A builder of light motorcycles needs a rear shock absorber of the coilover kind: a coil spring round an oil damper, fitted between the frame and the swingarm. It must carry machine and rider, keep the wheel on poor roads, and let the owner raise the ride height for a passenger at the roadside with simple hand tools. It lives in water, grit and road salt and gets no servicing.

The machine fixes both ends. At the top is a frame bracket, 29 mm between its cheeks, with an M10 bolt. At the bottom is a swingarm lug, 30 mm wide and 30 mm in diameter, for an M10 x 1.25 bolt parallel to the upper one. The wheel moves three times as far as the damper. It weighs 12 kg with its share of the swingarm, and can drop freely from full travel when the machine leaves the ground.

The maker is a medium-sized suspension firm with its own machining, presswork, welding and assembly. Suppliers within reach do castings, extrusions, forgings, springs, powder metal, rubber, plastics, heat treatment, plating and standard parts.

| Target | Value |
|---|---|
| Yearly volume | 60,000 |
| Bolt centres, extended | 310 ± 5 mm |
| Travel at the damper, end cushioned | at least 30 mm |
| Room round the line between the bolts | 80 mm diameter |
| Mass | at most 3 kg |
| Load at rest / worst bump | 3 kN / 12 kN |
| Spring rate | 150 to 200 N/mm |
| Spring seat adjustment | at least 10 mm, in steps of 1 mm or less |
| Damping at 0.3 m/s, bump / rebound | 0.4 to 0.6 kN / 1.5 to 2.2 kN |
| Swing at the upper mount | 6 degrees each way |
| Factory cost | at most €30 |

The designer's answer:

### Three things the wheel does
It rests, it hits bumps and it drops. At rest the unit carries 3 kN. The worst bump puts 12 kN through it. When the wheel drops, its 12 kg acts on the damper like 12 x 3² = 108 kg, and something inside must stop it. I estimate 15 to 18 kN for that on the hardest spring setting, still to be tested. So the pull in the damper matters as much as the push.

### A spring and a damper inside 80 mm
The spring has 12 mm wire, 72 mm outside diameter and 5.7 working coils. With a shear modulus of 81.5 GPa the rate is 81,500 x 12⁴ / (8 x 60³ x 5.7) = 172 N/mm. On the standard setting it is squeezed by 6 mm, or 1.0 kN, and the damper's gas adds 0.3 kN. The machine then sinks (3.0 − 1.3) / 0.172, about 10 mm.

At 35 mm of stroke on the hardest setting the spring is squeezed by 51 mm. It carries 8.8 kN, with 1,020 MPa on the inside of the coil. That calls for chrome-silicon wire, peened and preset.

Inside the coils there is a bore of 48 mm. A twin-tube damper would fit, but it needs a second tube and a foot valve. With the body on the frame and the rod pointing down, its air would also collect at the foot valve. A separate reservoir loses too: 30 mm of travel displaces only 4.6 ml of oil, too little to justify a hose and a second vessel under a €30 limit. I choose one tube, with a free piston between oil and nitrogen.

### Twenty bar behind the oil
The tube has a 32 mm bore and a 2.5 mm wall. At 110 bar, the fastest rebound, the wall sees 11 x 16 / 2.5 = 70 MPa. The gas room holds 32 ml at 20 bar, six times the 5.4 ml that the 14 mm rod displaces in 35 mm.

The main piston is sintered, because its ports and feed channels all run along or open onto the pressing direction; only the groove for its PTFE band is turned. Six 0.15 mm shims control the bump and four 0.3 mm shims the rebound. Going by number times thickness cubed, the rebound stack is 5.3 times as stiff. I estimate 0.47 kN in and 1.8 kN out at 0.3 m/s. Going in at 1.5 m/s should take 17 bar, less than the gas holds.

### Setting the ride height
A stepped cam collar is quick to turn. But ten 1 mm steps on two half-turn ramps of 42 mm diameter leave 6.6 mm for each step. With a 2.4 mm wall and 10.3 kN of spring load (14 mm of preload and 46 mm of bump), two steps would see 325 MPa, next to the yield of plain steel.

Instead, a sleeve with an M42 x 1 thread slides over the tube and bears on a 39 mm collar. An adjusting ring sets the spring, 1 mm a turn, and a second ring locks it. Both take a hook spanner; the pull needed with a dirty thread has to be measured. A welded tab in the sleeve's notch stops the sleeve from turning. The ring's range is 12 mm, which leaves 4 to 16 mm of squeeze, so the spring is never loose. Sleeve and rings are all chromed steel, so no unlike metals meet in the wet thread, which is cut 0.12 mm under size for the plating.

### Stopping the bump and the drop
After 26 mm a rubber bump stop on the seat meets a steel striker at the tube's mouth. The last 9 mm squeeze the rubber.

In the drop, a rubber buffer under the piston lands on a 3 mm steel cover in the rod guide. The guide pushes on a steel ring, M34 x 1 and 4.5 mm deep, screwed into the tube's mouth. The striker covers the ring, so it cannot unscrew. A 4 mm backing washer spreads the buffer's load and limits the shims' lift. The rod's M8 x 1 end is a tight place: 18 kN over 39 mm² is 460 MPa. That is about nine tenths of yield for C45, so the rod is 42CrMo4, quenched and tempered to yield at 900 MPa, and stands at half in one drop. Its thread's fatigue life over many drops has to be worked out.

### The two ends
The upper eye holds a rubber bush 2.5 mm thick round a steel tube. Six degrees moves the tube's surface by 0.79 mm, a shear of 31%, with no sliding face to grease.

A one-piece forged clevis would need its gap milled: at 5 degrees of draft each ear would lean by 4.2 mm over its 47.5 mm. So a forged spring seat takes two flat 4 mm stamped ears, welded on in a jig. Even at 18 kN the bolt presses on them with only 18,000 / (2 x 4 x 10) = 225 MPa. In one ear, though, its thread bears, so it needs a longer plain shank. The rod's end stays 18.5 mm from the bolt's axis and clears the 15 mm radius of the lug.

### Grit and water
A wiper guards the rod seal. A polypropylene sleeve stands on the seat and slides over the body, overlapping it by 36 mm at full extension. Two 5 mm holes in the seat let water out. The outside steelwork is mostly chromed, but the bush tube is only blackened and needs zinc-nickel. Life without servicing is not shown: a complete unit must be tried in salt and grit.

### Processes for 60,000 a year
- **Turned:** the body comes from ready-to-hone tube, so little metal leaves the bore. The rod is turned from quenched and tempered bar, induction hardened, ground and chromed. Guide and free piston are turned from aluminium bar, the screwed ring from steel.
- **Headed:** dome cap and bush tube, which have no undercuts.
- **Pressed:** rings, washers, shims, ears, seat cup and striker cap, with rounded corners.
- **Moulded:** the rubbers and the dust sleeve, which has draft.
- **Bought:** seals, band, guide bush and fasteners, each in a seat of standard size.

### Order of assembly
Cap, eye and tab are welded to the tube, which is then plated with its mouth plugged, to keep the thread there to size, and the eye bush is pressed in. With the mouth up, the free piston goes in, then oil, then the rod with its valves. The guide and the screwed ring close the tube. The plug has left the tube's thread bare, so the ring goes in with waterproof grease. Nitrogen goes in through a port in the cap.

The adjuster slides on before the striker cap, which would block it. Bump stop, lock nut, spring, cup and dust sleeve follow. A spring press lifts the cup by 20 mm so that a spanner can hold the lock nut while the seat is jammed against it.

### Check against the targets
- **Volume:** the processes suit 60,000 a year.
- **Centres:** met, 310 mm on the standard setting. The buffer gives slightly more on harder ones.
- **Travel:** met, 35 mm, but only 26 mm is free. That is short for this length.
- **Room:** met, 72 mm over the spring. Bolt and nut span 62 mm.
- **Mass:** met, 2.7 kg.
- **Load at rest:** met, with about 10 mm of sag on the standard setting.
- **Worst bump:** to be tested. Only rubber ends the stroke, and I estimate 43 to 46 mm at 12 kN. The spring then carries up to 10.7 kN at about 1,240 MPa; its coils still clear, but its fatigue life is open. At 47 mm the striker would hit the lock nut, so the bump stop must be stiffer, which also spares the spring. The eye's rubber sees 12,000 / (15 x 25) = 32 MPa, high for rubber; a stronger bush has to be worked out.
- **Spring rate:** met, 172 N/mm.
- **Adjustment:** met, 12 mm, at any height.
- **Damping:** to be tested. The estimates lie inside both ranges, but rebound is 3.8 times bump, which is high.
- **Swing:** met, at 31% shear.
- **Cost:** not costed; quotes must settle it. The single tube, the stamped ears and rings, and the lack of a reservoir serve it.

The drop is the main doubt. With the gas, the guide pushes with 18 + 1.3 = 19.3 kN, and a heavy 32 x 1.5 circlip would hold an estimated 21.5. If the guide or the rod's end lets go, the damper comes apart under a rider, so nine tenths is too much for both. Hence the 42CrMo4 rod and the screwed ring; both add cost. Of the ring's thread I count 3.5 mm, and half of that as metal: 19,300 / (33π x 3.5 / 2) = 106 MPa in shear, about half of what the S355 tube stands. The 1.5 mm of wall behind the thread sees 115 MPa in tension. The thread's flanks also push this thin wall outward, so the drop test must show that the mouth does not spread. The buffer's rubber sees 18,000 / 300 = 60 MPa, which may tear it, so it needs more area. The lower backing washer may keep a small set, which would upset the bump shims, so it needs harder steel.

Smaller compromises remain. The spring's mean diameter equals the ring's 60 mm, so the ring supports only the inner half of the wire. Its 3 mm flange must be made wider and then checked in bending. The lock ring has three threads, and the clevis nut 0.8 diameters. Ears, lug, washers and nut take 50.2 mm, which a 50 mm bolt would not quite fill, so the bolt is 55 mm long. Plain zinc on it would corrode before the chromed ears, so bolt, washers and nut would need renewing as a set, and this machine gets no servicing. They are plated with zinc-nickel, and a salt spray test must show that it lasts.

The changes named, the open sums and the drop, worst bump and salt spray tests hold up its release, since the parts that they concern keep the rear suspension together.

design.py (build123d, millimetres) builds the pieces and their assembly, and ends with product, the parts list, where each made piece names the folder of its shop programs. Its other words: bodies: what moves as one, the first standing still; joins: how the copies of a body hold; joints: a tree, each at 0 in the pose drawn; after: joints that move first; holds_by: the pair that keeps a setting, or hand, or load; flexible: thin and springy; stops: copies that meet at the end of a range; springs: their two ends; order: each copy with the way it comes from, and how far; show: about six seconds of the product at work; gas: the working gas of a hot-air engine; stands: false if it is held, hung or bolted down; mounted: what a wall, door or bench holds; flexes: a piece that bends as the hinge; part_of: the larger machine; carries: the load of its use; yearly: how many are made in a year; spec: the ratings, loads, sizes and flows of such a product.

FILE: design.py
"""Coil-over rear shock absorber for a light motorcycle: one tube, free piston, threaded preload. Drawn extended, eye up."""
import math

from build123d import *


CENTRES, STROKE = 310, 35

# Eye and its bush, for an M10 bolt
EYE_D, EYE_BORE, EYE_W, EYE_CH = 26, 20, 25, 0.6
BUSH_D, BUSH_L, BUSH_LAND, BUSH_CONE = 21.2, 22, 1, 2  # as moulded; squeezed by a fifth in the eye, the rubber spreads to its width
SWING = 6  # the rubber twists so many degrees
INNER_D, INNER_BORE, INNER_L = 15, 10.2, 29

# Body
CAP_D, CAP_H, CAP_R = 35.5, 9, 7
FOOT_D, FOOT_TOP, FOOT_H, FOOT_RISE, FOOT_BLEND = 21.5, 20.5, 4.5, 4, 2  # the eye lies in a saddle; the weld's fillet round it is left off
STITCHES, STITCH_W, STITCH_L, STITCH_DEPTH = 54, 1, 2, 0.3  # the row of marks along the cap's seam is knurled
PLUG_D, PLUG_L, HOLLOW_D, HOLLOW_TOP = 31.8, 4, 22, 4  # the cap's spigot centres it in the tube and backs the weld
GAS_TILT, GAS_SPOT, GAS_SINK, GAS_HOLE_L = 40, 8, 1.4, 10  # charging port on the far side, for 20 bar of nitrogen
GAS_D, GAS_PITCH, GAS_L, GAS_HEAD_D, GAS_HEAD_H, GAS_KEY = 4, 0.7, 6, 7.6, 2.2, 2.5  # ISO 7380 M4 x 6, A4-70
BONDED_D, BONDED_BORE, BONDED_T = 7, 4.5, 1  # its bonded seal
TUBE_D, TUBE_L, NECK_L, NECK_STEP, MOUTH_CH, SEAM = 37, 177.5, 5.5, 0.7, 0.5, 0.5
BORE, LEAD_L, LEAD_W = 32, 1.5, 0.7  # bore and the seals' lead-in
SCREWED_D, SCREWED_PITCH, SCREWED_BORE, SCREWED_H, SCREWED_RUN = 34, 1, 22, 4.5, 1  # ring for topping out, flush with the mouth; the gas keeps the guide on it with 1.3 kN, and the O-rings barely brush the tube's thread
PIN_D, PIN_AT = 3, 13.5  # two holes in the ring for a pin spanner
COLLAR_D, COLLAR_L = 39, 3  # carries the spring's load under the preload sleeve
TAB_L, TAB_W, TAB_T, DIMPLE_D, DIMPLE_H, DIMPLE_PITCH = 15, 7, 2.5, 3.2, 0.4, 8
STRIKER_T, STRIKER_H, STRIKER_R, STRIKER_HOLE, STRIKER_BORE, PLATE_D, PLATE_T = 1, 15, 1, 16, 37.3, 35.2, 4
RIM_L, RIM_IN, RIM_ROOT, RIM_SLOT = 2.5, 0.75, 35.6, 3  # the striker cap's rim is rolled into a groove

# Preload adjuster, thread M42 x 1
SLEEVE_D, SLEEVE_BORE, SLEEVE_L, SLEEVE_THREAD, SLEEVE_PITCH, SLEEVE_CH = 42, 37.2, 58, 41, 1, 0.7
PLATING_ROOM = 0.12  # the sleeve's thread is cut under size, to class 6e; with both sides plated, 0.04 of play is left
SOCKET_D, SOCKET_L = 39.3, 15  # its floor bears on the tube's collar
NOTCH_W, NOTCH_L, NOTCH_PLAY = 7.6, 11.5, 0.5
RING_D, RING_T, RING_R, SLOTS, SLOT_W, SLOT_DEPTH, RING_TURN = 60, 3, 1, 12, 6, 3, 22
PILOT_D, PILOT_H, PILOT_R = 46.5, 8, 1  # a drawn collar stiffens the ring and centres the spring
SOFTER, PILLION, HARDER = 2, 6, 10  # the adjusting ring's travel from here: softest, for a passenger, hardest

# Spring: 172 N/mm; at full stroke on the hardest setting 8.8 kN, and 1020 MPa inside the coil
WIRE, SPRING_D, SPRING_L, COILS, SPRING_TURN = 12, 72, 192, 5.7, -68  # one pitch between the end coils
SPRING_FREE, GROUND = 198, 270  # free length, and the degrees over which each end is ground flat

# Lower end
CUP_D, CUP_T, CUP_H, CUP_R, SKIRT_D, SKIRT_H, SKIRT_R = 46.5, 1, 35, 1, 65, 7.5, 2.5
SEAT_D, SEAT_H, SEAT_CH, SEAT_BASE_D, SEAT_BASE_H = 62.7, SKIRT_H - CUP_T, 1, 61.5, 3  # the seat's turned rim centres the cup's skirt
BOSS_D, BOSS_H, BOSS_R, DRAFT = 18, 7.5, 3, 5  # a tapped boss between the ears
DRAINS, DRAIN_D, DRAIN_AT = 2, 5, 18.5  # through the seat, between bump stop and dust sleeve
WINDOW_W, WINDOW_H, WINDOW_R = 8, 4, 1  # two windows catch the dust sleeve
DUST_D, DUST_L, DUST_WALL, DUST_COLLAR, DUST_STEP, DUST_DRAFT = 44.3, 98, 1.2, 11, 0.25, 0.6
BARB_AT, BARB_W, BARB_L, BARB_H, BARB_PLAY = 8, 6, 3, 0.75, 0.5  # above its foot, which stands on the seat
SLIT_W, SLIT_L = 2, 16  # each barb is on a tongue between two slits
CLEVIS_GAP, EAR_T, EAR_W, EAR_REACH, EAR_R, EAR_HOLE = 30, 4, 30, 32.5, 2, 10.4
BOLT_D, FINE, BOLT_L, BOLT_THREAD, HEAD_AF, HEAD_H = 10, 1.25, 55, 30, 14, 7  # JIS small hexagon
NUT_H = 8
WASHER_D, WASHER_BORE, WASHER_T, SPLIT_D, SPLIT_T = 20, 10.5, 2, 18.1, 2.2
BUMP_D, BUMP_TIP, BUMP_H, BUMP_R, BUMP_POCKET, BUMP_DEPTH = 32, 25, 36, 2, 19.5, 15.5  # 70 Shore A
LOCK_AF, LOCK_H = 16, 15  # DIN 6330

# Rod: 14 f7 once it is chromed
ROD_D, ROD_STUD, RELIEF_D, RELIEF_W, RELIEF_R = 13.92, 35.5, 8.3, 2.5, 1
SPIGOT_D, SPIGOT_L, SPIGOT_THREAD, SPIGOT_PITCH, SPIGOT_NUT_AF, SPIGOT_NUT_H = 8, 40, 12.5, 1, 13, 8
ROD_LEAD_L, ROD_LEAD_W = 2, 0.7  # for the seal
GRIP_D, BUFFER_D, BUFFER_H, BUFFER_CH = 13.4, 24, 8, 0.5  # rubber that grips the rod
BUFFER_SQUEEZE = 1.2  # by the spring and the gas at rest, 90 Shore A

# Piston and valves: 0.47 kN in and 1.8 kN out at 0.3 m/s; going in at 1.5 m/s takes 17 bar, less than the gas holds
PISTON_D, PISTON_H, PISTON_BORE, BAND_ROOT, BAND_W, BAND_SLOT = 31.6, 18, 8.1, 30, 8, 8.2
PORTS, PORT_AT, PORT_W, PORT_ARC, RETURN_D = 4, 11.5, 3, 30, 3.5
FEED_W, RETURN_FEED_W, FEED_DEPTH, FEED_DRAFT, BLEED_W, BLEED_DEPTH = 10.5, 5, 3, 10, 2, 0.8
DISH_D, DISH_H = 15, 0.2  # the lower face is dished, which preloads the compression shims
SHIM_D, SHIM_BORE, COMPRESSION_SHIMS, COMPRESSION_T, REBOUND_SHIMS, REBOUND_T = 28, 8.1, 6, 0.15, 4, 0.3
PIVOT_D, PIVOT_T, BACKING_D, BACKING_T = 12, 0.8, 26, 4  # the backing washers limit the shims' lift, and the lower one takes the top-out buffer

# Rod guide, seals and free piston
GUIDE_D, GUIDE_H, GUIDE_GROOVE_AT = 31.9, 28, 24  # the O-ring is near the oil end, so that it shuts the brimful tube
RECESS_D, LIP_L, LIP_IN = 29.2, 1.5, 0.6  # the guide's lip is rolled in over the seal cover
LINER_BORE, LINER_D, LINER_L, LEDGE_BORE = 14, 16, 15, 14.8  # wrapped bush, pressed down to a ledge
SEAL_D, SEAL_H, SEAL_ROOM = 22, 5, 7  # U-cup 14 x 22 x 5
WIPER_AT, WIPER_MOUTH, WIPER_H, WIPER_LIP = 1, 20, 4, 3  # wiper 14 x 22 x 4/7 in a closed groove
BACKUP_D, BACKUP_BORE, BACKUP_T, COVER_D, COVER_BORE, COVER_T = 21.8, 14.3, 1, 29, 14.6, 3
ORING_BORE, CORD, GROOVE_W = 28, 2.5, 3.3
FLOAT_D, FLOAT_H, FLOAT_POCKET, FLOAT_DEPTH, FLOAT_AT = 31.8, 14, 22, 9, 128
EDGE = 0.4  # broken edges

# Heights above the clevis's tips
BOLT_Z = EAR_W / 2
EYE_Z = BOLT_Z + CENTRES
CAP_Z = EYE_Z - EYE_D / 2 - FOOT_H - CAP_H
TUBE_Z = CAP_Z - TUBE_L
STRIKER_Z = TUBE_Z - PLATE_T - STRIKER_T
SLEEVE_Z = 219
TAB_Z = SLEEVE_Z + SLEEVE_L - NOTCH_L + NOTCH_PLAY + TAB_L / 2
FLOOR_Z = BOLT_Z + EAR_REACH + SEAT_H
SPRING_Z = FLOOR_Z + CUP_T
RING_Z = SPRING_Z + SPRING_L
ROD_Z = FLOOR_Z + LOCK_H - ROD_STUD
GUIDE_Z = TUBE_Z + SCREWED_H
BUFFER_Z = GUIDE_Z + GUIDE_H + COVER_T
VALVE_Z = BUFFER_Z + BUFFER_H - BUFFER_SQUEEZE
COMPRESSION_Z = VALVE_Z + BACKING_T + PIVOT_T
PISTON_Z = COMPRESSION_Z + COMPRESSION_SHIMS * COMPRESSION_T - DISH_H
REBOUND_Z = PISTON_Z + PISTON_H
PIVOT_Z = REBOUND_Z + REBOUND_SHIMS * REBOUND_T
FLOAT_Z = TUBE_Z + FLOAT_AT

# Places on single pieces
GAS_PORT = Pos(0, CAP_D / 2 - CAP_R, CAP_H - CAP_R) * Rot(X=-GAS_TILT) * Pos(Z=CAP_R - GAS_SINK)
LINER_AT = GUIDE_H - SEAL_ROOM - LINER_L
COLLAR_AT = SLEEVE_Z + SLEEVE_L - SOCKET_L - TUBE_Z
RIM_AT = STRIKER_Z + STRIKER_H - RIM_L * (1 - (STRIKER_BORE - TUBE_D) / 2 / RIM_IN) - TUBE_Z
WINDOW_AT = BARB_AT + BARB_PLAY - WINDOW_H / 2 - CUP_T
BAND_AT = (PISTON_H - BAND_SLOT) / 2
ROD_SHOULDER = VALVE_Z - ROD_Z
ROD_L = ROD_SHOULDER + SPIGOT_L
EAR_X = CLEVIS_GAP / 2 + EAR_T
THREAD_LEFT = SLEEVE_Z + SLEEVE_THREAD - RING_Z - 2 * RING_T
FLOAT_TRAVEL = STROKE * (ROD_D / BORE) ** 2

UP = (Align.CENTER, Align.CENTER, Align.MIN)
CUT = Mode.SUBTRACT


def disc(d, z0, z1, mode=Mode.ADD):
    """A round boss or bore on the axis of the piece being built."""
    with Locations((0, 0, z0)):
        Cylinder(d / 2, z1 - z0, align=UP, mode=mode)


def groove(root, d, z0, z1):
    """A groove from diameter d down to its root."""
    disc(d, z0, z1, CUT)
    disc(root, z0, z1)


def lead_in(d, z, tilt=0):
    """Flares the mouth at z of a bore that runs upward from it (downward, if tilted by 180)."""
    with Locations(Location((0, 0, z), (tilt, 0, 0))):
        Cone(d / 2 + LEAD_W, d / 2, LEAD_L, align=UP, mode=CUT)


def rolled_rim(bore, t, z, length, rolled):
    """The end of a thin wall above z, leaning in by so much."""
    with BuildSketch(Plane.XZ, mode=Mode.PRIVATE) as rim:
        Polygon((bore / 2, z), (bore / 2 + t, z), (bore / 2 + t - rolled, z + length), (bore / 2 - rolled, z + length), align=None)
    revolve(rim.sketch, axis=Axis.Z)


def rims(d, *heights):
    """The round edges of diameter d at these heights."""
    circles = edges().filter_by(GeomType.CIRCLE).filter_by(lambda e: abs(2 * e.radius - d) < 0.01)
    return circles.filter_by(lambda e: any(abs(e.center().Z - z) < 0.01 for z in heights))


def washer(d, bore, t):
    with BuildPart() as part:
        disc(d, 0, t)
        Hole(bore / 2)
    return part.part


def cup(d, h, t, r):
    """A drawn cup, its floor on z = 0, with the outside radius r."""
    with BuildPart() as part:
        disc(d, 0, h)
        disc(d - 2 * t, t, h, CUT)
        fillet(rims(d - 2 * t, t), r - t)
        fillet(rims(d, 0), r)
    return part.part


def hexagon(af, h, bore=0):
    """A nut or a bolt's head."""
    with BuildPart() as part:
        with BuildSketch():
            RegularPolygon(af / 2, 6, major_radius=False)
        extrude(amount=h)
        with BuildSketch(Plane.XZ):
            drop = af / 4 * math.tan(math.radians(30))
            Polygon((bore / 2, 0), (af / 2, 0), (0.75 * af, drop), (0.75 * af, h - drop), (af / 2, h), (bore / 2, h), align=None)
        revolve(axis=Axis.Z, mode=Mode.INTERSECT)
    return part.part


def make_body_tube():
    with BuildPart() as tube:
        disc(TUBE_D, 0, TUBE_L - NECK_L)
        with Locations((0, 0, TUBE_L - NECK_L)):
            Cone(TUBE_D / 2, CAP_D / 2, NECK_STEP, align=UP)
        disc(CAP_D, 0, TUBE_L)
        disc(COLLAR_D, COLLAR_AT, COLLAR_AT + COLLAR_L)
        groove(RIM_ROOT, TUBE_D, RIM_AT, RIM_AT + RIM_SLOT)
        Hole(BORE / 2)
        chamfer(rims(CAP_D, TUBE_L), SEAM)  # opens the weld seam
        chamfer(rims(TUBE_D, 0), MOUTH_CH)
        disc(SCREWED_D, 0, SCREWED_H + SCREWED_RUN, CUT)
        lead_in(BORE, SCREWED_H + SCREWED_RUN)  # the O-rings climb this edge on their way in
    return tube.part


def cap_blank():
    """As headed. Its shoulder, z = 0, stands on the tube."""
    with BuildPart() as cap:
        disc(CAP_D, 0, CAP_H)
        fillet(rims(CAP_D, CAP_H), CAP_R)
        with Locations((0, 0, CAP_H)):
            Cone(FOOT_D / 2, FOOT_TOP / 2, FOOT_H + FOOT_RISE, align=UP)
        fillet(rims(FOOT_D, CAP_H), FOOT_BLEND)
        disc(PLUG_D, -PLUG_L, 0)
        chamfer(rims(PLUG_D, -PLUG_L), EDGE)
        disc(HOLLOW_D, -PLUG_L, HOLLOW_TOP, CUT)
    return cap.part


def make_dome_cap():
    with BuildPart() as cap:
        add(cap_blank())
        with PolarLocations(CAP_D / 2, STITCHES):
            Box(2 * STITCH_DEPTH, STITCH_W, STITCH_L, align=UP, mode=CUT)
        with Locations((0, 0, EYE_Z - CAP_Z)):
            Cylinder(EYE_D / 2, CAP_D, rotation=(0, 90, 0), mode=CUT)
        with Locations(GAS_PORT):
            disc(GAS_SPOT, 0, CAP_R, CUT)
            disc(GAS_D, -GAS_HOLE_L, 0, CUT)
    return cap.part


def make_eye_ring():
    with BuildPart() as eye:
        Cylinder(EYE_D / 2, EYE_W)
        Hole(EYE_BORE / 2)
        chamfer(eye.edges().filter_by(GeomType.CIRCLE), EYE_CH)
    return eye.part


def make_eye_bush():
    with BuildPart() as bush:
        with BuildSketch(Plane.XZ):
            half = [(INNER_D / 2, BUSH_L / 2), (INNER_D / 2 + BUSH_LAND, BUSH_L / 2), (BUSH_D / 2, BUSH_L / 2 - BUSH_CONE)]
            Polygon(*[(r, -z) for r, z in half], *half[::-1], align=None)
        revolve(axis=Axis.Z)
    return bush.part


def make_bush_tube():
    with BuildPart() as tube:
        Cylinder(INNER_D / 2, INNER_L)
        Hole(INNER_BORE / 2)
        chamfer(rims(INNER_D, -INNER_L / 2, INNER_L / 2), EDGE)
    return tube.part


def make_tab():
    """Curved to the body tube, whose axis is x; the welds leave two dimples."""
    with BuildPart() as tab:
        with BuildSketch():
            SlotOverall(TAB_L, TAB_W)
        extrude(amount=TUBE_D)
        Cylinder(TUBE_D / 2 + TAB_T, 2 * TAB_L, rotation=(0, 90, 0), mode=Mode.INTERSECT)
        Cylinder(TUBE_D / 2, 2 * TAB_L, rotation=(0, 90, 0), mode=CUT)
        with Locations((0, 0, TUBE_D / 2 + TAB_T - DIMPLE_H)), GridLocations(DIMPLE_PITCH, 0, 2, 1):
            Cylinder(DIMPLE_D / 2, TAB_T, align=UP, mode=CUT)
    return tab.part


def make_preload_sleeve():
    with BuildPart() as sleeve:
        disc(SLEEVE_D, 0, SLEEVE_L)
        Hole(SLEEVE_BORE / 2)
        disc(SOCKET_D, SLEEVE_L - SOCKET_L, SLEEVE_L, CUT)
        chamfer(rims(SLEEVE_D, 0), SLEEVE_CH)
        chamfer(rims(SLEEVE_D, SLEEVE_L), EDGE)
        with BuildSketch(Plane.XZ), Locations((0, SLEEVE_L)):
            SlotOverall(2 * NOTCH_L, NOTCH_W, rotation=90)
        extrude(amount=SLEEVE_D, mode=CUT)  # the tab in this notch keeps the sleeve from turning
    return sleeve.part


def ring_outline():
    with BuildSketch() as outline:
        Circle(RING_D / 2)
        with PolarLocations(RING_D / 2, SLOTS):
            Rectangle(2 * SLOT_DEPTH, SLOT_W, mode=CUT)  # for a hook spanner
        fillet(outline.vertices(), RING_R)
    return outline.sketch


def make_lock_ring():
    with BuildPart() as ring:
        extrude(ring_outline(), RING_T)
        Hole(SLEEVE_D / 2)
    return ring.part


def make_adjusting_ring():
    with BuildPart() as ring:
        extrude(ring_outline(), RING_T)
        disc(PILOT_D, -PILOT_H, 0)
        disc(PILOT_D - 2 * RING_T, RING_T - PILOT_H, RING_T, CUT)
        fillet(rims(PILOT_D, 0), PILOT_R)
        fillet(rims(PILOT_D - 2 * RING_T, RING_T) + rims(PILOT_D, -PILOT_H), PILOT_R + RING_T)
        Hole(SLEEVE_D / 2)
    return ring.part


def make_spring():
    """Right-handed, at its fitted length; one closed and ground coil at each end."""
    r, closed, steps = (SPRING_D - WIRE) / 2, 1.02 * WIRE, round(20 * (COILS + 2))
    sunk = closed * GROUND / 360 - WIRE / 2  # how far the wire's centre lies beyond the ground face at each tip
    pitch = (SPRING_L + 2 * sunk - 2 * closed) / COILS
    turns = [k * (COILS + 2) / steps for k in range(steps + 1)]
    points = [(r * math.cos(math.tau * n), r * math.sin(math.tau * n), closed * n + (pitch - closed) * min(max(n - 1, 0), COILS) - sunk) for n in turns]
    with BuildPart() as spring:
        with BuildLine():
            path = Spline(points)
        with BuildSketch(Plane(path @ 0, z_dir=path % 0)):
            Circle(WIRE / 2)
        sweep(path=path)
        split(bisect_by=Plane.XY)
        split(bisect_by=Plane.XY.offset(SPRING_L), keep=Keep.BOTTOM)
    return spring.part


def make_rod():
    with BuildPart() as rod:
        disc(BOLT_D, 0, ROD_STUD)
        disc(ROD_D, ROD_STUD, ROD_SHOULDER)
        disc(SPIGOT_D, ROD_SHOULDER, ROD_L)
        chamfer(rims(BOLT_D, 0), 0.8 * FINE)
        chamfer(rims(SPIGOT_D, ROD_L), 0.8 * SPIGOT_PITCH)
        with BuildSketch(Plane.XZ), Locations((RELIEF_D / 2, ROD_STUD)):
            RectangleRounded(ROD_D, RELIEF_W, RELIEF_R, align=(Align.MIN, Align.MAX))
        revolve(axis=Axis.Z, mode=CUT)
        chamfer(rims(ROD_D, ROD_STUD), ROD_LEAD_W, ROD_LEAD_L, reference=faces().filter_by(Plane.XY).sort_by(lambda f: abs(f.center().Z - ROD_STUD))[0])
    return rod.part


def piston_passages():
    """The bore, the curved compression ports and the round rebound ports between them."""
    with BuildSketch() as holes:
        Circle(PISTON_BORE / 2)
        for k in range(PORTS):
            with BuildLine(mode=Mode.PRIVATE):
                arc = CenterArc((0, 0), PORT_AT, (k + 0.5) * 360 / PORTS - PORT_ARC / 2, PORT_ARC)
            SlotArc(arc, PORT_W)
        with PolarLocations(PORT_AT, PORTS):
            Circle(RETURN_D / 2)
    return holes.sketch


def piston_blank():
    """As sintered. Channels from the rim feed each set of ports past the other set's shims; the bleed passes under the rebound shims."""
    top = Plane.XY.offset(PISTON_H)
    with BuildPart() as piston:
        disc(PISTON_D, 0, PISTON_H)
        Cone(PISTON_D / 2, DISH_D / 2, DISH_H, align=UP, mode=CUT)
        for face, width, depth, count, start in ((Plane.XY, RETURN_FEED_W, FEED_DEPTH, PORTS, 0), (top, FEED_W, -FEED_DEPTH, PORTS, 180 / PORTS), (top, BLEED_W, -BLEED_DEPTH, 1, 0)):
            with BuildSketch(face), PolarLocations(PORT_AT + PISTON_D / 4, count, start):
                SlotCenterToCenter(PISTON_D / 2, width)
            extrude(amount=depth, taper=FEED_DRAFT, mode=CUT)
        extrude(piston_passages(), PISTON_H, dir=(0, 0, 1), mode=CUT)
    return piston.part


def make_piston():
    with BuildPart() as piston:
        add(piston_blank())
        with Locations((0, 0, BAND_AT)):
            add(washer(BORE, BAND_ROOT, BAND_SLOT), mode=CUT)
    return piston.part


def make_compression_shim():
    return washer(SHIM_D, SHIM_BORE, COMPRESSION_T)


def make_rebound_shim():
    return washer(SHIM_D, SHIM_BORE, REBOUND_T)


def make_pivot_shim():
    return washer(PIVOT_D, SHIM_BORE, PIVOT_T)


def make_backing_washer():
    return washer(BACKING_D, SHIM_BORE, BACKING_T)


def make_seal_cover():
    return washer(COVER_D, COVER_BORE, COVER_T)


def make_seal_washer():
    return washer(BACKUP_D, BACKUP_BORE, BACKUP_T)


def make_striker_plate():
    return washer(PLATE_D, STRIKER_HOLE, PLATE_T)


def make_top_out_buffer():
    with BuildPart() as buffer:
        disc(BUFFER_D, 0, BUFFER_H)
        Hole(GRIP_D / 2)
        chamfer(rims(BUFFER_D, 0, BUFFER_H), BUFFER_CH)
    return buffer.part

def make_rod_guide(rolled=LIP_IN):
    with BuildPart() as guide:
        disc(GUIDE_D, 0, GUIDE_H + COVER_T)
        groove(ORING_BORE, GUIDE_D, GUIDE_GROOVE_AT - GROOVE_W / 2, GUIDE_GROOVE_AT + GROOVE_W / 2)
        Hole(LEDGE_BORE / 2)
        disc(WIPER_MOUTH, 0, WIPER_AT, CUT)
        disc(SEAL_D, WIPER_AT, WIPER_AT + WIPER_H, CUT)
        disc(LINER_D, LINER_AT, GUIDE_H, CUT)
        disc(SEAL_D, GUIDE_H - SEAL_ROOM, GUIDE_H, CUT)
        disc(RECESS_D, GUIDE_H, GUIDE_H + COVER_T, CUT)
        lead_in(SEAL_D, GUIDE_H, tilt=180)
        chamfer(rims(LINER_D, GUIDE_H - SEAL_ROOM), EDGE)
        rolled_rim(RECESS_D, (GUIDE_D - RECESS_D) / 2, GUIDE_H + COVER_T, LIP_L, rolled)
    return guide.part


def make_screwed_ring():
    with BuildPart() as ring:
        disc(SCREWED_D, 0, SCREWED_H)
        Hole(SCREWED_BORE / 2)
        chamfer(rims(SCREWED_D, 0, SCREWED_H), EDGE)
        with PolarLocations(PIN_AT, 2):
            Hole(PIN_D / 2)
    return ring.part


def make_free_piston():
    with BuildPart() as piston:
        disc(FLOAT_D, 0, FLOAT_H)
        groove(ORING_BORE, FLOAT_D, (FLOAT_H - GROOVE_W) / 2, (FLOAT_H + GROOVE_W) / 2)
        disc(FLOAT_POCKET, FLOAT_H - FLOAT_DEPTH, FLOAT_H, CUT)
        chamfer(rims(FLOAT_D, 0, FLOAT_H), EDGE)
    return piston.part

def make_striker_cap(rolled=RIM_IN):
    with BuildPart() as cap:
        add(cup(STRIKER_BORE + 2 * STRIKER_T, STRIKER_H - RIM_L, STRIKER_T, STRIKER_R + STRIKER_T))
        rolled_rim(STRIKER_BORE, STRIKER_T, STRIKER_H - RIM_L, RIM_L, rolled)
        Hole(STRIKER_HOLE / 2)
    return cap.part


def make_bump_stop():
    with BuildPart() as stop:
        disc(BUMP_D, 0, BUMP_H / 2)
        with Locations((0, 0, BUMP_H / 2)):
            Cone(BUMP_D / 2, BUMP_TIP / 2, BUMP_H / 2, align=UP)  # the tip gives first
        fillet(rims(BUMP_TIP, BUMP_H), BUMP_R)
        Hole(GRIP_D / 2)
        disc(BUMP_POCKET, 0, BUMP_DEPTH, CUT)  # room for the lock nut
    return stop.part


def dust_sleeve_blank():
    """Without its slits."""
    slope = math.tan(math.radians(DUST_DRAFT))
    outer = lambda z: DUST_D / 2 - (z - BARB_AT) * slope
    seam = DUST_L - DUST_COLLAR
    with BuildPart() as sleeve:
        with BuildSketch(Plane.XZ):
            Polygon((DUST_D / 2 - DUST_WALL / 2, BARB_AT - BARB_L), (DUST_D / 2, BARB_AT - BARB_L), (DUST_D / 2 + BARB_H, BARB_AT), (DUST_D / 2 - DUST_WALL / 2, BARB_AT), align=None)
        revolve(axis=Axis.Z)
        Box(2 * DUST_D, BARB_W, DUST_L, mode=Mode.INTERSECT)  # leaves two barbs
        with BuildSketch(Plane.XZ) as wall:
            Polygon((outer(0) - DUST_WALL, 0), (outer(2 * BARB_AT), 0), (DUST_D / 2, BARB_AT), (outer(seam), seam), (outer(seam) - DUST_STEP, seam + DUST_STEP / 2),
                    (outer(DUST_L) - DUST_STEP, DUST_L), (outer(DUST_L) - DUST_WALL, DUST_L), align=None)
            fillet(wall.vertices().group_by(Axis.Y)[-1].sort_by(Axis.X)[-1], DUST_WALL / 2)
        revolve(axis=Axis.Z)
    return sleeve.part


def make_dust_sleeve():
    with BuildPart() as sleeve:
        add(dust_sleeve_blank())
        with BuildSketch(Plane.YZ), GridLocations(BARB_W + 2 * SLIT_W, 0, 2, 1):
            Trapezoid(1.5 * SLIT_W, SLIT_L, 89, align=(Align.CENTER, Align.MIN))
        extrude(amount=DUST_D, both=True, mode=CUT)
    return sleeve.part


def make_seat_cup():
    """The spring stands on its flange, z = 0, and holds it down on the seat."""
    with BuildPart() as shell:
        disc(CUP_D, 0, CUP_H)
        disc(SKIRT_D, -SKIRT_H, 0)
        disc(SKIRT_D - 2 * CUP_T, -SKIRT_H, -CUP_T, CUT)
        Hole(CUP_D / 2 - CUP_T)
        fillet(rims(CUP_D, 0), CUP_R)
        fillet(rims(CUP_D - 2 * CUP_T, -CUP_T), CUP_R + CUP_T)
        fillet(rims(SKIRT_D - 2 * CUP_T, -CUP_T), SKIRT_R - CUP_T)
        fillet(rims(SKIRT_D, 0), SKIRT_R)
        with BuildSketch(Plane.YZ), Locations((0, WINDOW_AT)):
            RectangleRounded(WINDOW_W, WINDOW_H, WINDOW_R)
        extrude(amount=CUP_D, both=True, mode=CUT)
    return shell.part


def seat_blank():
    """Without its holes; the underside is on z = 0."""
    with BuildPart() as seat:
        for d, z, h in ((SEAT_BASE_D, SEAT_BASE_H, SEAT_BASE_H), (BOSS_D, 0, BOSS_H)):
            with BuildSketch(Plane.XY.offset(z)):
                Circle(d / 2)
            extrude(amount=-h, taper=DRAFT)
        disc(SEAT_D, SEAT_BASE_H, SEAT_H)
        chamfer(rims(SEAT_D, SEAT_H), SEAT_CH)
        fillet(rims(BOSS_D, 0) + seat.edges().sort_by(Axis.Z)[:1], BOSS_R)
    return seat.part


def make_spring_seat():
    with BuildPart() as seat:
        add(seat_blank())
        Hole(BOLT_D / 2)
        with PolarLocations(DRAIN_AT, DRAINS, start_angle=90):
            Hole(DRAIN_D / 2)
    return seat.part


def make_clevis_ear():
    """The hole is on the origin, the welded end toward +x."""
    with BuildPart() as ear:
        with BuildSketch() as outline:
            Rectangle(EAR_REACH, EAR_W, align=(Align.MIN, Align.CENTER))
            fillet(outline.vertices().group_by(Axis.X)[-1], EAR_R)
            Circle(EAR_W / 2)
        extrude(amount=EAR_T)
        Hole(EAR_HOLE / 2)
    return ear.part


# Bought parts
def make_bolt():
    with BuildPart() as bolt:
        add(hexagon(HEAD_AF, HEAD_H))
        disc(BOLT_D, -BOLT_L, 0)
        chamfer(rims(BOLT_D, -BOLT_L), 0.6 * FINE)
    return bolt.part


def make_charging_screw():
    with BuildPart() as screw:
        disc(GAS_HEAD_D, 0, GAS_HEAD_H)
        fillet(rims(GAS_HEAD_D, GAS_HEAD_H), 0.8 * GAS_HEAD_H)
        disc(GAS_D, -GAS_L, 0)
        with BuildSketch(Plane.XY.offset(GAS_HEAD_H)):
            RegularPolygon(GAS_KEY / 2, 6, major_radius=False)
        extrude(amount=-0.6 * GAS_HEAD_H, mode=CUT)
    return screw.part


def make_piston_nut(crown=2):
    with BuildPart() as nut:
        add(hexagon(SPIGOT_NUT_AF, SPIGOT_NUT_H - crown))
        with Locations((0, 0, SPIGOT_NUT_H - crown)):
            Cone(0.47 * SPIGOT_NUT_AF, 0.4 * SPIGOT_NUT_AF, crown, align=UP)  # squeezed oval, to lock
        Hole(SPIGOT_D / 2)
    return nut.part


def make_spring_washer():
    with BuildPart() as split:
        add(washer(SPLIT_D, BOLT_D + 0.2, SPLIT_T))
        with Locations(Location((SPLIT_D / 2, 0, SPLIT_T / 2), (30, 0, 0))):
            Box(SPLIT_D / 2, 0.5, 4 * SPLIT_T, mode=CUT)
    return split.part


def make_o_ring():
    with BuildPart() as ring:
        Torus((ORING_BORE + CORD) / 2, CORD / 2)
    return ring.part


def make_piston_band():
    """Scarf cut; the oil behind it spreads it against the bore."""
    with BuildPart() as band:
        add(washer(BORE - 0.05, BAND_ROOT, BAND_W))
        with Locations(Location((BORE / 2, 0, BAND_W / 2), (45, 0, 0))):
            Box(BORE / 4, 0.3, 2 * BAND_W, mode=CUT)
    return band.part


def make_guide_bush():
    with BuildPart() as bush:
        add(washer(LINER_D, LINER_BORE, LINER_L))
        chamfer(bush.edges().filter_by(GeomType.CIRCLE), 0.2)
        with Locations((0, -LINER_D / 2, 0)):
            Box(0.2, LINER_D, 3 * LINER_L, mode=CUT)
    return bush.part


def make_rod_seal():
    """The lips open upward, to the oil; they are drawn free, 0.4 into rod and guide."""
    r, w = ROD_D / 2, (SEAL_D - ROD_D) / 2
    flank = [(0.07, 0), (0.05, 0.4), (-0.1, 0.82), (0.02, 1), (0.25, 1)]
    with BuildPart() as seal:
        with BuildSketch(Plane.XZ):
            section = [(1 - u, v) for u, v in flank] + [(0.5, 0.55)] + flank[::-1]
            Polygon(*[(r + u * w, v * SEAL_H) for u, v in section], align=None)
        revolve(axis=Axis.Z)
    return seal.part


def make_wiper():
    r = ROD_D / 2
    with BuildPart() as wiper:
        with BuildSketch(Plane.XZ):
            Polygon((r, -WIPER_LIP), (r + 0.6, -WIPER_LIP), (r + 2, 0), (SEAL_D / 2, 0), (SEAL_D / 2, WIPER_H), (r + 1, WIPER_H), (r + 1, 0), align=None)
        revolve(axis=Axis.Z)
    return wiper.part


if __name__ == "__main__":
    to_right, to_left = Rot(Y=90), Rot(Y=-90)
    assembly = Compound(children=[
        Pos(Z=TUBE_Z) * make_body_tube(),  # Body tube-1
        Pos(Z=CAP_Z) * make_dome_cap(),  # Dome cap-1
        Pos(Z=CAP_Z) * GAS_PORT * washer(BONDED_D, BONDED_BORE, BONDED_T),  # Bonded seal-1
        Pos(Z=CAP_Z) * GAS_PORT * Pos(Z=BONDED_T) * make_charging_screw(),  # Charging screw-1
        Pos(Z=EYE_Z) * to_right * make_eye_ring(),  # Eye ring-1
        Pos(Z=EYE_Z) * to_right * make_eye_bush(),  # Eye bush-1
        Pos(Z=EYE_Z) * to_right * make_bush_tube(),  # Bush tube-1
        Pos(Z=TAB_Z) * Rot(Z=-90) * to_right * make_tab(),  # Tab-1
        Pos(Z=SLEEVE_Z) * make_preload_sleeve(),  # Preload sleeve-1
        Pos(Z=RING_Z + RING_T) * Rot(Z=RING_TURN) * make_lock_ring(),  # Lock ring-1
        Pos(Z=RING_Z) * Rot(Z=RING_TURN) * make_adjusting_ring(),  # Adjusting ring-1
        Pos(Z=SPRING_Z) * Rot(Z=SPRING_TURN) * make_spring(),  # Spring-1
        Pos(Z=FLOAT_Z) * make_free_piston(),  # Free piston-1
        *[Pos(Z=z) * make_o_ring() for z in (FLOAT_Z + FLOAT_H / 2, GUIDE_Z + GUIDE_GROOVE_AT)],  # O-ring
        Pos(Z=TUBE_Z) * make_screwed_ring(),  # Screwed ring-1
        Pos(Z=GUIDE_Z) * make_rod_guide(),  # Rod guide-1
        Pos(Z=GUIDE_Z + WIPER_AT) * make_wiper(),  # Wiper-1
        Pos(Z=GUIDE_Z + LINER_AT) * make_guide_bush(),  # Guide bush-1
        Pos(Z=GUIDE_Z + GUIDE_H - SEAL_ROOM) * make_seal_washer(),  # Seal washer-1
        Pos(Z=GUIDE_Z + GUIDE_H - SEAL_ROOM + BACKUP_T) * make_rod_seal(),  # Rod seal-1
        Pos(Z=GUIDE_Z + GUIDE_H) * make_seal_cover(),  # Seal cover-1
        Pos(Z=TUBE_Z - PLATE_T) * make_striker_plate(),  # Striker plate-1
        Pos(Z=STRIKER_Z) * make_striker_cap(),  # Striker cap-1
        Pos(Z=ROD_Z) * make_rod(),  # Rod-1
        Pos(Z=VALVE_Z - BUFFER_H) * make_top_out_buffer(),  # Top-out buffer-1
        *[Pos(Z=z) * make_backing_washer() for z in (VALVE_Z, PIVOT_Z + PIVOT_T)],  # Backing washer
        *[Pos(Z=z) * make_pivot_shim() for z in (VALVE_Z + BACKING_T, PIVOT_Z)],  # Pivot shim
        *[Pos(Z=COMPRESSION_Z + k * COMPRESSION_T) * make_compression_shim() for k in range(COMPRESSION_SHIMS)],  # Compression shim
        Pos(Z=PISTON_Z) * make_piston(),  # Piston-1
        Pos(Z=PISTON_Z + BAND_AT) * make_piston_band(),  # Piston band-1
        *[Pos(Z=REBOUND_Z + k * REBOUND_T) * make_rebound_shim() for k in range(REBOUND_SHIMS)],  # Rebound shim
        Pos(Z=PIVOT_Z + PIVOT_T + BACKING_T) * make_piston_nut(),  # Piston nut-1
        Pos(Z=FLOOR_Z) * make_bump_stop(),  # Bump stop-1
        Pos(Z=FLOOR_Z) * hexagon(LOCK_AF, LOCK_H, BOLT_D),  # Lock nut-1
        Pos(Z=FLOOR_Z) * make_dust_sleeve(),  # Dust sleeve-1
        Pos(Z=SPRING_Z) * make_seat_cup(),  # Seat cup-1
        Pos(Z=FLOOR_Z - SEAT_H) * make_spring_seat(),  # Spring seat-1
        *[Pos(x, 0, BOLT_Z) * to_left * make_clevis_ear() for x in (EAR_T - EAR_X, EAR_X)],  # Clevis ear
        Pos(-EAR_X, 0, BOLT_Z) * to_left * washer(WASHER_D, WASHER_BORE, WASHER_T),  # Washer-1
        Pos(-EAR_X - WASHER_T, 0, BOLT_Z) * to_left * make_spring_washer(),  # Spring washer-1
        Pos(-EAR_X - WASHER_T - SPLIT_T, 0, BOLT_Z) * to_left * Rot(Z=30) * make_bolt(),  # Bolt-1
        Pos(EAR_X, 0, BOLT_Z) * to_right * Rot(Z=30) * hexagon(HEAD_AF, NUT_H, BOLT_D),  # Nut-1
    ])


def made(name, material, finish, **more):
    return {name: {"folder": name.lower().replace(" ", "_").replace("-", "_"), "material": material, "finish": finish, **more}}


def thread(male, d, pitch, z0, z1):
    return {"male": male, "d": d, "pitch": pitch, "from": [0, 0, z0], "to": [0, 0, z1]}


def put(*names, way=-1, travel=150):
    """One step for each piece, along the damper's axis."""
    return [{"put": [name], "from": [0, 0, way], "travel": travel} for name in names]


def across(*names, way):
    return [{"put": [name], "from": [way, 0, 0], "travel": 60} for name in names]


COMPRESSION = [f"Compression shim-{k + 1}" for k in range(COMPRESSION_SHIMS)]
REBOUND = [f"Rebound shim-{k + 1}" for k in range(REBOUND_SHIMS)]
VALVES = ["Backing washer-1", "Pivot shim-1", *COMPRESSION, "Piston-1", *REBOUND, "Pivot shim-2", "Backing washer-2", "Piston nut-1"]
AXIS = {"at": [0, 0, RING_Z], "axis": [0, 0, 1]}
TURN = 360 / SLEEVE_PITCH  # degrees of a ring for each millimetre

product = {
    "name": "Coil-over motorcycle shock absorber",
    "yearly": 60000,
    "pieces": {
        **made("Body tube", "structural steel S355", "chrome", threads=[thread(False, SCREWED_D, SCREWED_PITCH, 0, SCREWED_H + SCREWED_RUN)]),
        **made("Dome cap", "cold-heading steel C10C", "chrome"),
        **made("Eye ring", "mild steel S235", "chrome"),
        **made("Eye bush", "rubber NR", "black rubber"),
        **made("Bush tube", "cold-heading steel C10C", "blackened steel"),
        **made("Tab", "structural steel S355", "chrome"),
        **made("Preload sleeve", "structural steel S355", "chrome", threads=[thread(True, SLEEVE_D, SLEEVE_PITCH, 0, SLEEVE_THREAD)]),
        **made("Lock ring", "steel C45", "chrome", threads=[thread(False, SLEEVE_D, SLEEVE_PITCH, 0, RING_T)]),
        **made("Adjusting ring", "structural steel S355", "chrome", threads=[thread(False, SLEEVE_D, SLEEVE_PITCH, 1 - PILOT_H, 1)]),  # S355MC
        **made("Spring", "spring steel", "#f02c08 paint"),  # chrome-silicon wire, peened and preset
        **made("Free piston", "aluminium 6061-T6", "aluminium"),
        **made("Rod guide", "aluminium 6061-T6", "aluminium", set=True),
        **made("Screwed ring", "steel C45", "zinc steel", threads=[thread(True, SCREWED_D, SCREWED_PITCH, 0, SCREWED_H)]),
        **made("Seal washer", "steel DC01", "steel"),
        **made("Seal cover", "structural steel S355", "steel"),
        **made("Striker plate", "structural steel S355", "zinc steel"),
        **made("Striker cap", "steel DC01", "zinc steel", set=True),
        **made("Rod", "steel 42CrMo4", "chrome", threads=[thread(True, BOLT_D, FINE, 0, ROD_STUD - RELIEF_W), thread(True, SPIGOT_D, SPIGOT_PITCH, ROD_L - SPIGOT_THREAD, ROD_L)]),  # quenched and tempered to yield at 900 MPa
        **made("Top-out buffer", "rubber NBR", "black rubber"),
        **made("Backing washer", "structural steel S355", "steel"),
        **made("Pivot shim", "spring steel", "steel"),
        **made("Compression shim", "spring steel", "steel", flexible=True),  # drawn flat, into the dished face that they press on; the oil bends both stacks open
        **made("Rebound shim", "spring steel", "steel"),
        **made("Piston", "sintered steel", "steel"),
        **made("Bump stop", "rubber NBR", "black rubber"),
        **made("Dust sleeve", "PP", "black plastic"),
        **made("Seat cup", "steel DC01", "chrome"),
        **made("Spring seat", "structural steel S355", "chrome", threads=[thread(False, BOLT_D, FINE, -BOSS_H, SEAT_H)]),
        **made("Clevis ear", "structural steel S355", "chrome"),
        "O-ring": {"bought": "ORING 28x2.5", "material": "rubber NBR"},
        "Wiper": {"bought": "rod wiper 14 x 22 x 4/7, NBR, for a closed groove", "material": "rubber NBR", "finish": "black rubber", "grams": 1},
        "Guide bush": {"bought": "wrapped composite bush 14 x 16 x 15", "material": "mild steel strip with sintered bronze and PTFE lining", "finish": "tin-plated steel", "grams": 5.3},
        "Rod seal": {"bought": "shock absorber rod seal 14 x 22 x 5, NBR 85 Shore A u-cup, 2 m/s, 120 bar, 120 C", "material": "rubber NBR", "finish": "black rubber", "grams": 1.1},
        "Charging screw": {"bought": "ISO7380 M4x6", "material": "stainless steel 316", "finish": "stainless steel"},
        "Bonded seal": {"bought": "bonded seal M4, 4.5 x 7 x 1, stainless 316 and nitrile, 400 bar", "material": "stainless steel 316 with a nitrile lip", "finish": "stainless steel", "grams": 0.2},
        "Piston band": {"bought": "piston guide band 32 x 30 x 8, PTFE, scarf cut", "material": "PTFE", "finish": "brown plastic", "grams": 2, "flexible": True},
        "Piston nut": {"bought": "all-metal prevailing torque nut M8x1, ISO 10513, class 10", "material": "steel, class 10", "finish": "blackened steel", "grams": 5,
                       "threads": [thread(False, SPIGOT_D, SPIGOT_PITCH, 0, SPIGOT_NUT_H)]},
        "Lock nut": {"bought": "high hexagon nut M10x1.25, 1.5 d, DIN 6330, class 10", "material": "steel, class 10", "finish": "zinc steel", "grams": 17, "threads": [thread(False, BOLT_D, FINE, 0, LOCK_H)]},
        "Washer": {"bought": "ISO7089 M10"},  # zinc-nickel plated, like the spring washer, bolt and nut
        "Spring washer": {"bought": "spring lock washer M10, DIN 127 B, 10.2 x 18.1 x 2.2, zinc-nickel plated", "material": "zinc steel", "finish": "zinc steel", "grams": 2.6},
        "Bolt": {"bought": "hexagon bolt M10x1.25 x 55, 14 across flats, class 8.8, zinc-nickel plated", "material": "steel, class 8.8", "finish": "zinc steel", "grams": 42, "threads": [thread(True, BOLT_D, FINE, BOLT_THREAD - BOLT_L, -BOLT_L)]},
        "Nut": {"bought": "small hexagon nut M10x1.25, 14 across flats, JIS B 1181, zinc-nickel plated", "material": "steel, class 8", "finish": "zinc steel", "grams": 6, "threads": [thread(False, BOLT_D, FINE, 0, NUT_H)]},
    },
    "bodies": {
        "body": ["Body tube-1"],
        "mount": ["Bush tube-1"],
        "rod": ["Rod-1", *VALVES, "Piston band-1", "Top-out buffer-1", "Bump stop-1", "Lock nut-1", "Dust sleeve-1", "Seat cup-1", "Spring seat-1",
                "Clevis ear-1", "Clevis ear-2", "Washer-1", "Spring washer-1", "Bolt-1", "Nut-1"],
        "free piston": ["Free piston-1", "O-ring-1"],
        "adjusting ring": ["Adjusting ring-1"],
        "lock ring": ["Lock ring-1"],
    },

    "joins": [
        ["Dome cap-1", "Body tube-1", "weld"],  # gas-tight seam, backed by the cap's spigot
        ["Eye ring-1", "Dome cap-1", "weld"],  # arc seam round the saddle
        ["Tab-1", "Body tube-1", "weld"],  # two projection welds
        ["Clevis ear-1", "Spring seat-1", "weld"], ["Clevis ear-2", "Spring seat-1", "weld"],  # arc fillets, in a jig with a pin through both holes
        ["Eye bush-1", "Bush tube-1", "overmould"],
        ["Eye bush-1", "Eye ring-1", "press"],
        ["Guide bush-1", "Rod guide-1", "press"],
        ["Rod seal-1", "Rod guide-1", "press"],  # by its outer lip; it keeps the washer down
        ["Striker cap-1", "Body tube-1", "crimp"],
        ["Top-out buffer-1", "Rod-1", "press"],
        ["Bump stop-1", "Rod-1", "press"],
        ["Dust sleeve-1", "Seat cup-1", "snap"],
    ],

    "joints": [
        {"name": "stroke", "type": "slide", "on": "body", "moves": "rod", **AXIS, "range": [0, STROKE]},
        {"name": "gas", "type": "slide", "on": "body", "moves": "free piston", **AXIS, "range": [ROD_Z + ROD_L - FLOAT_Z, CAP_Z - PLUG_L - FLOAT_Z - FLOAT_H], "holds_by": ["O-ring-1", "Body tube-1"]},
        # The riding range; the thread runs on at both ends
        {"name": "preload", "type": "screw", "on": "body", "moves": "adjusting ring", **AXIS, "pitch": SLEEVE_PITCH, "range": [-HARDER * TURN, SOFTER * TURN],
         "after": {"lock": SOFTER * TURN}, "holds_by": ["Lock ring-1", "Adjusting ring-1"]},
        {"name": "lock", "type": "screw", "on": "body", "moves": "lock ring", **AXIS, "pitch": SLEEVE_PITCH, "range": [-HARDER * TURN, THREAD_LEFT * TURN],
         "after": {"preload": -HARDER * TURN}},
        # The frame holds the bush tube and the damper swings about it; here the tube turns in the damper
        {"name": "swing", "type": "hinge", "on": "body", "moves": "mount", "at": [0, 0, EYE_Z], "axis": [1, 0, 0], "range": [-SWING, SWING], "flexes": "Eye bush-1"},
    ],
    "stops": [
        {"joint": "stroke", "at": 0, "between": ["Top-out buffer-1", "Seal cover-1"]},
        {"joint": "stroke", "at": STRIKER_Z - FLOOR_Z - BUMP_H, "between": ["Bump stop-1", "Striker cap-1"]},  # the rest of the stroke squeezes the rubber
    ],
    "springs": [{"copy": "Spring-1", "from": ["rod", [0, 0, SPRING_Z]], "to": ["adjusting ring", [0, 0, RING_Z]]}],
    "order": [  # O-rings, band and wiper are stretched or squeezed into their grooves, not pushed straight in
        {"put": ["Body tube-1"]},
        *put("Dome cap-1", "Eye ring-1", way=1, travel=30),
        {"put": ["Tab-1"], "from": [0, -1, 0], "travel": 20},
        {"group": "bush", "steps": [{"put": ["Bush tube-1"]}, *across("Eye bush-1", way=1)]},  # the rubber is moulded on the tube
        *across("@bush", way=1),
        {"group": "free piston", "steps": [{"put": ["Free piston-1"]}, *put("O-ring-1", way=1, travel=20)]},
        *put("@free piston"),  # mouth up and the charging port open, it is set 100 deep and the tube is filled with oil; oil and gas are no pieces
        {"group": "rod", "steps": [{"put": ["Rod-1"]}, *put(*VALVES, "Piston band-1", way=1, travel=45), *put("Top-out buffer-1")]},  # nut at 14 N m
        *put("@rod"),  # stroked until no more air rises, then the oil is topped up to the brim
        {"group": "guide", "steps": [{"put": ["Rod guide-1"]}, *put("Guide bush-1", "Seal washer-1", "Rod seal-1", "Seal cover-1", "O-ring-2", way=1, travel=30), *put("Wiper-1", travel=20)]},
        *put("@guide", "Screwed ring-1"),  # over a thread protector, with the rod drawn out against it; oil spills until the O-ring seals, and then drives the free piston to its place; the ring's thread is greased against rust
        # A charging head with a key inside it fills the gas room to 20 bar past the loose screw, and tightens it
        *[{"put": [name], "from": list(Plane(GAS_PORT).z_dir), "travel": 20} for name in ("Bonded seal-1", "Charging screw-1")],
        {"group": "adjuster", "steps": [{"put": ["Preload sleeve-1"]}, *put("Lock ring-1", "Adjusting ring-1", travel=40)]},
        *put("@adjuster", travel=250),
        *put("Striker plate-1", "Striker cap-1", "Bump stop-1", "Lock nut-1"),  # the bump stop is slid up, and the nut is tightened on the shoulder with the rod in soft jaws
        *put("Spring-1", travel=220),
        {"group": "cup", "steps": [{"put": ["Seat cup-1"]}, *put("Dust sleeve-1", way=1, travel=40)]},
        *put("@cup"),
        {"group": "clevis", "steps": [{"put": ["Spring seat-1"]}, *put("Clevis ear-1", "Clevis ear-2", travel=20)]},
        # A spring press lifts spring and cup by 20, which bares the lock nut for a spanner; the seat is jammed against it at 25 N m, with thread locker
        *put("@clevis", travel=30),
        *across("Washer-1", "Spring washer-1", "Bolt-1", way=-1),
        *across("Nut-1", way=1),  # loose as sold; on the motorcycle it clamps the swingarm's bush, with thread locker
    ],
    "show": [
        {"move": {"stroke": STROKE, "gas": FLOAT_TRAVEL}, "seconds": 0.7},  # a bump
        {"move": {"stroke": 0, "gas": 0}, "seconds": 1.2},  # the slower rebound
        {"move": {"lock": TURN / 2}, "seconds": 0.4},
        {"move": {"preload": -PILLION * TURN}, "seconds": 1.4},
        {"move": {"lock": -PILLION * TURN}, "seconds": 1.2},
        {"move": {"stroke": STROKE, "gas": FLOAT_TRAVEL}, "seconds": 0.7},
        {"move": {"stroke": 0, "gas": 0}, "seconds": 1.2},
    ],
    "carries": [{"on": ["Bolt-1"], "newtons": 3000, "way": [0, 0, 1]}],  # machine and rider at rest
    "spec": {
        "size": [SPRING_D, SPRING_D, EYE_Z + EYE_D / 2],
        "grams": 2700,
        "loads": [{"in": "Body tube-1", "bar": 110},  # the nitrogen and the fastest rebound
                  {"on": "Bolt-1", "newtons": 12000, "way": [0, 0, 1], "at": [0, 0, BOLT_Z]}],  # spring at its hardest, gas and bump stop at the end of the stroke
    },
    "stands": False,
    "mounted": ["Bush tube-1"],  # the swingarm holds the clevis bolt as well, and moves with it
    "part_of": "motorcycle rear suspension",
}
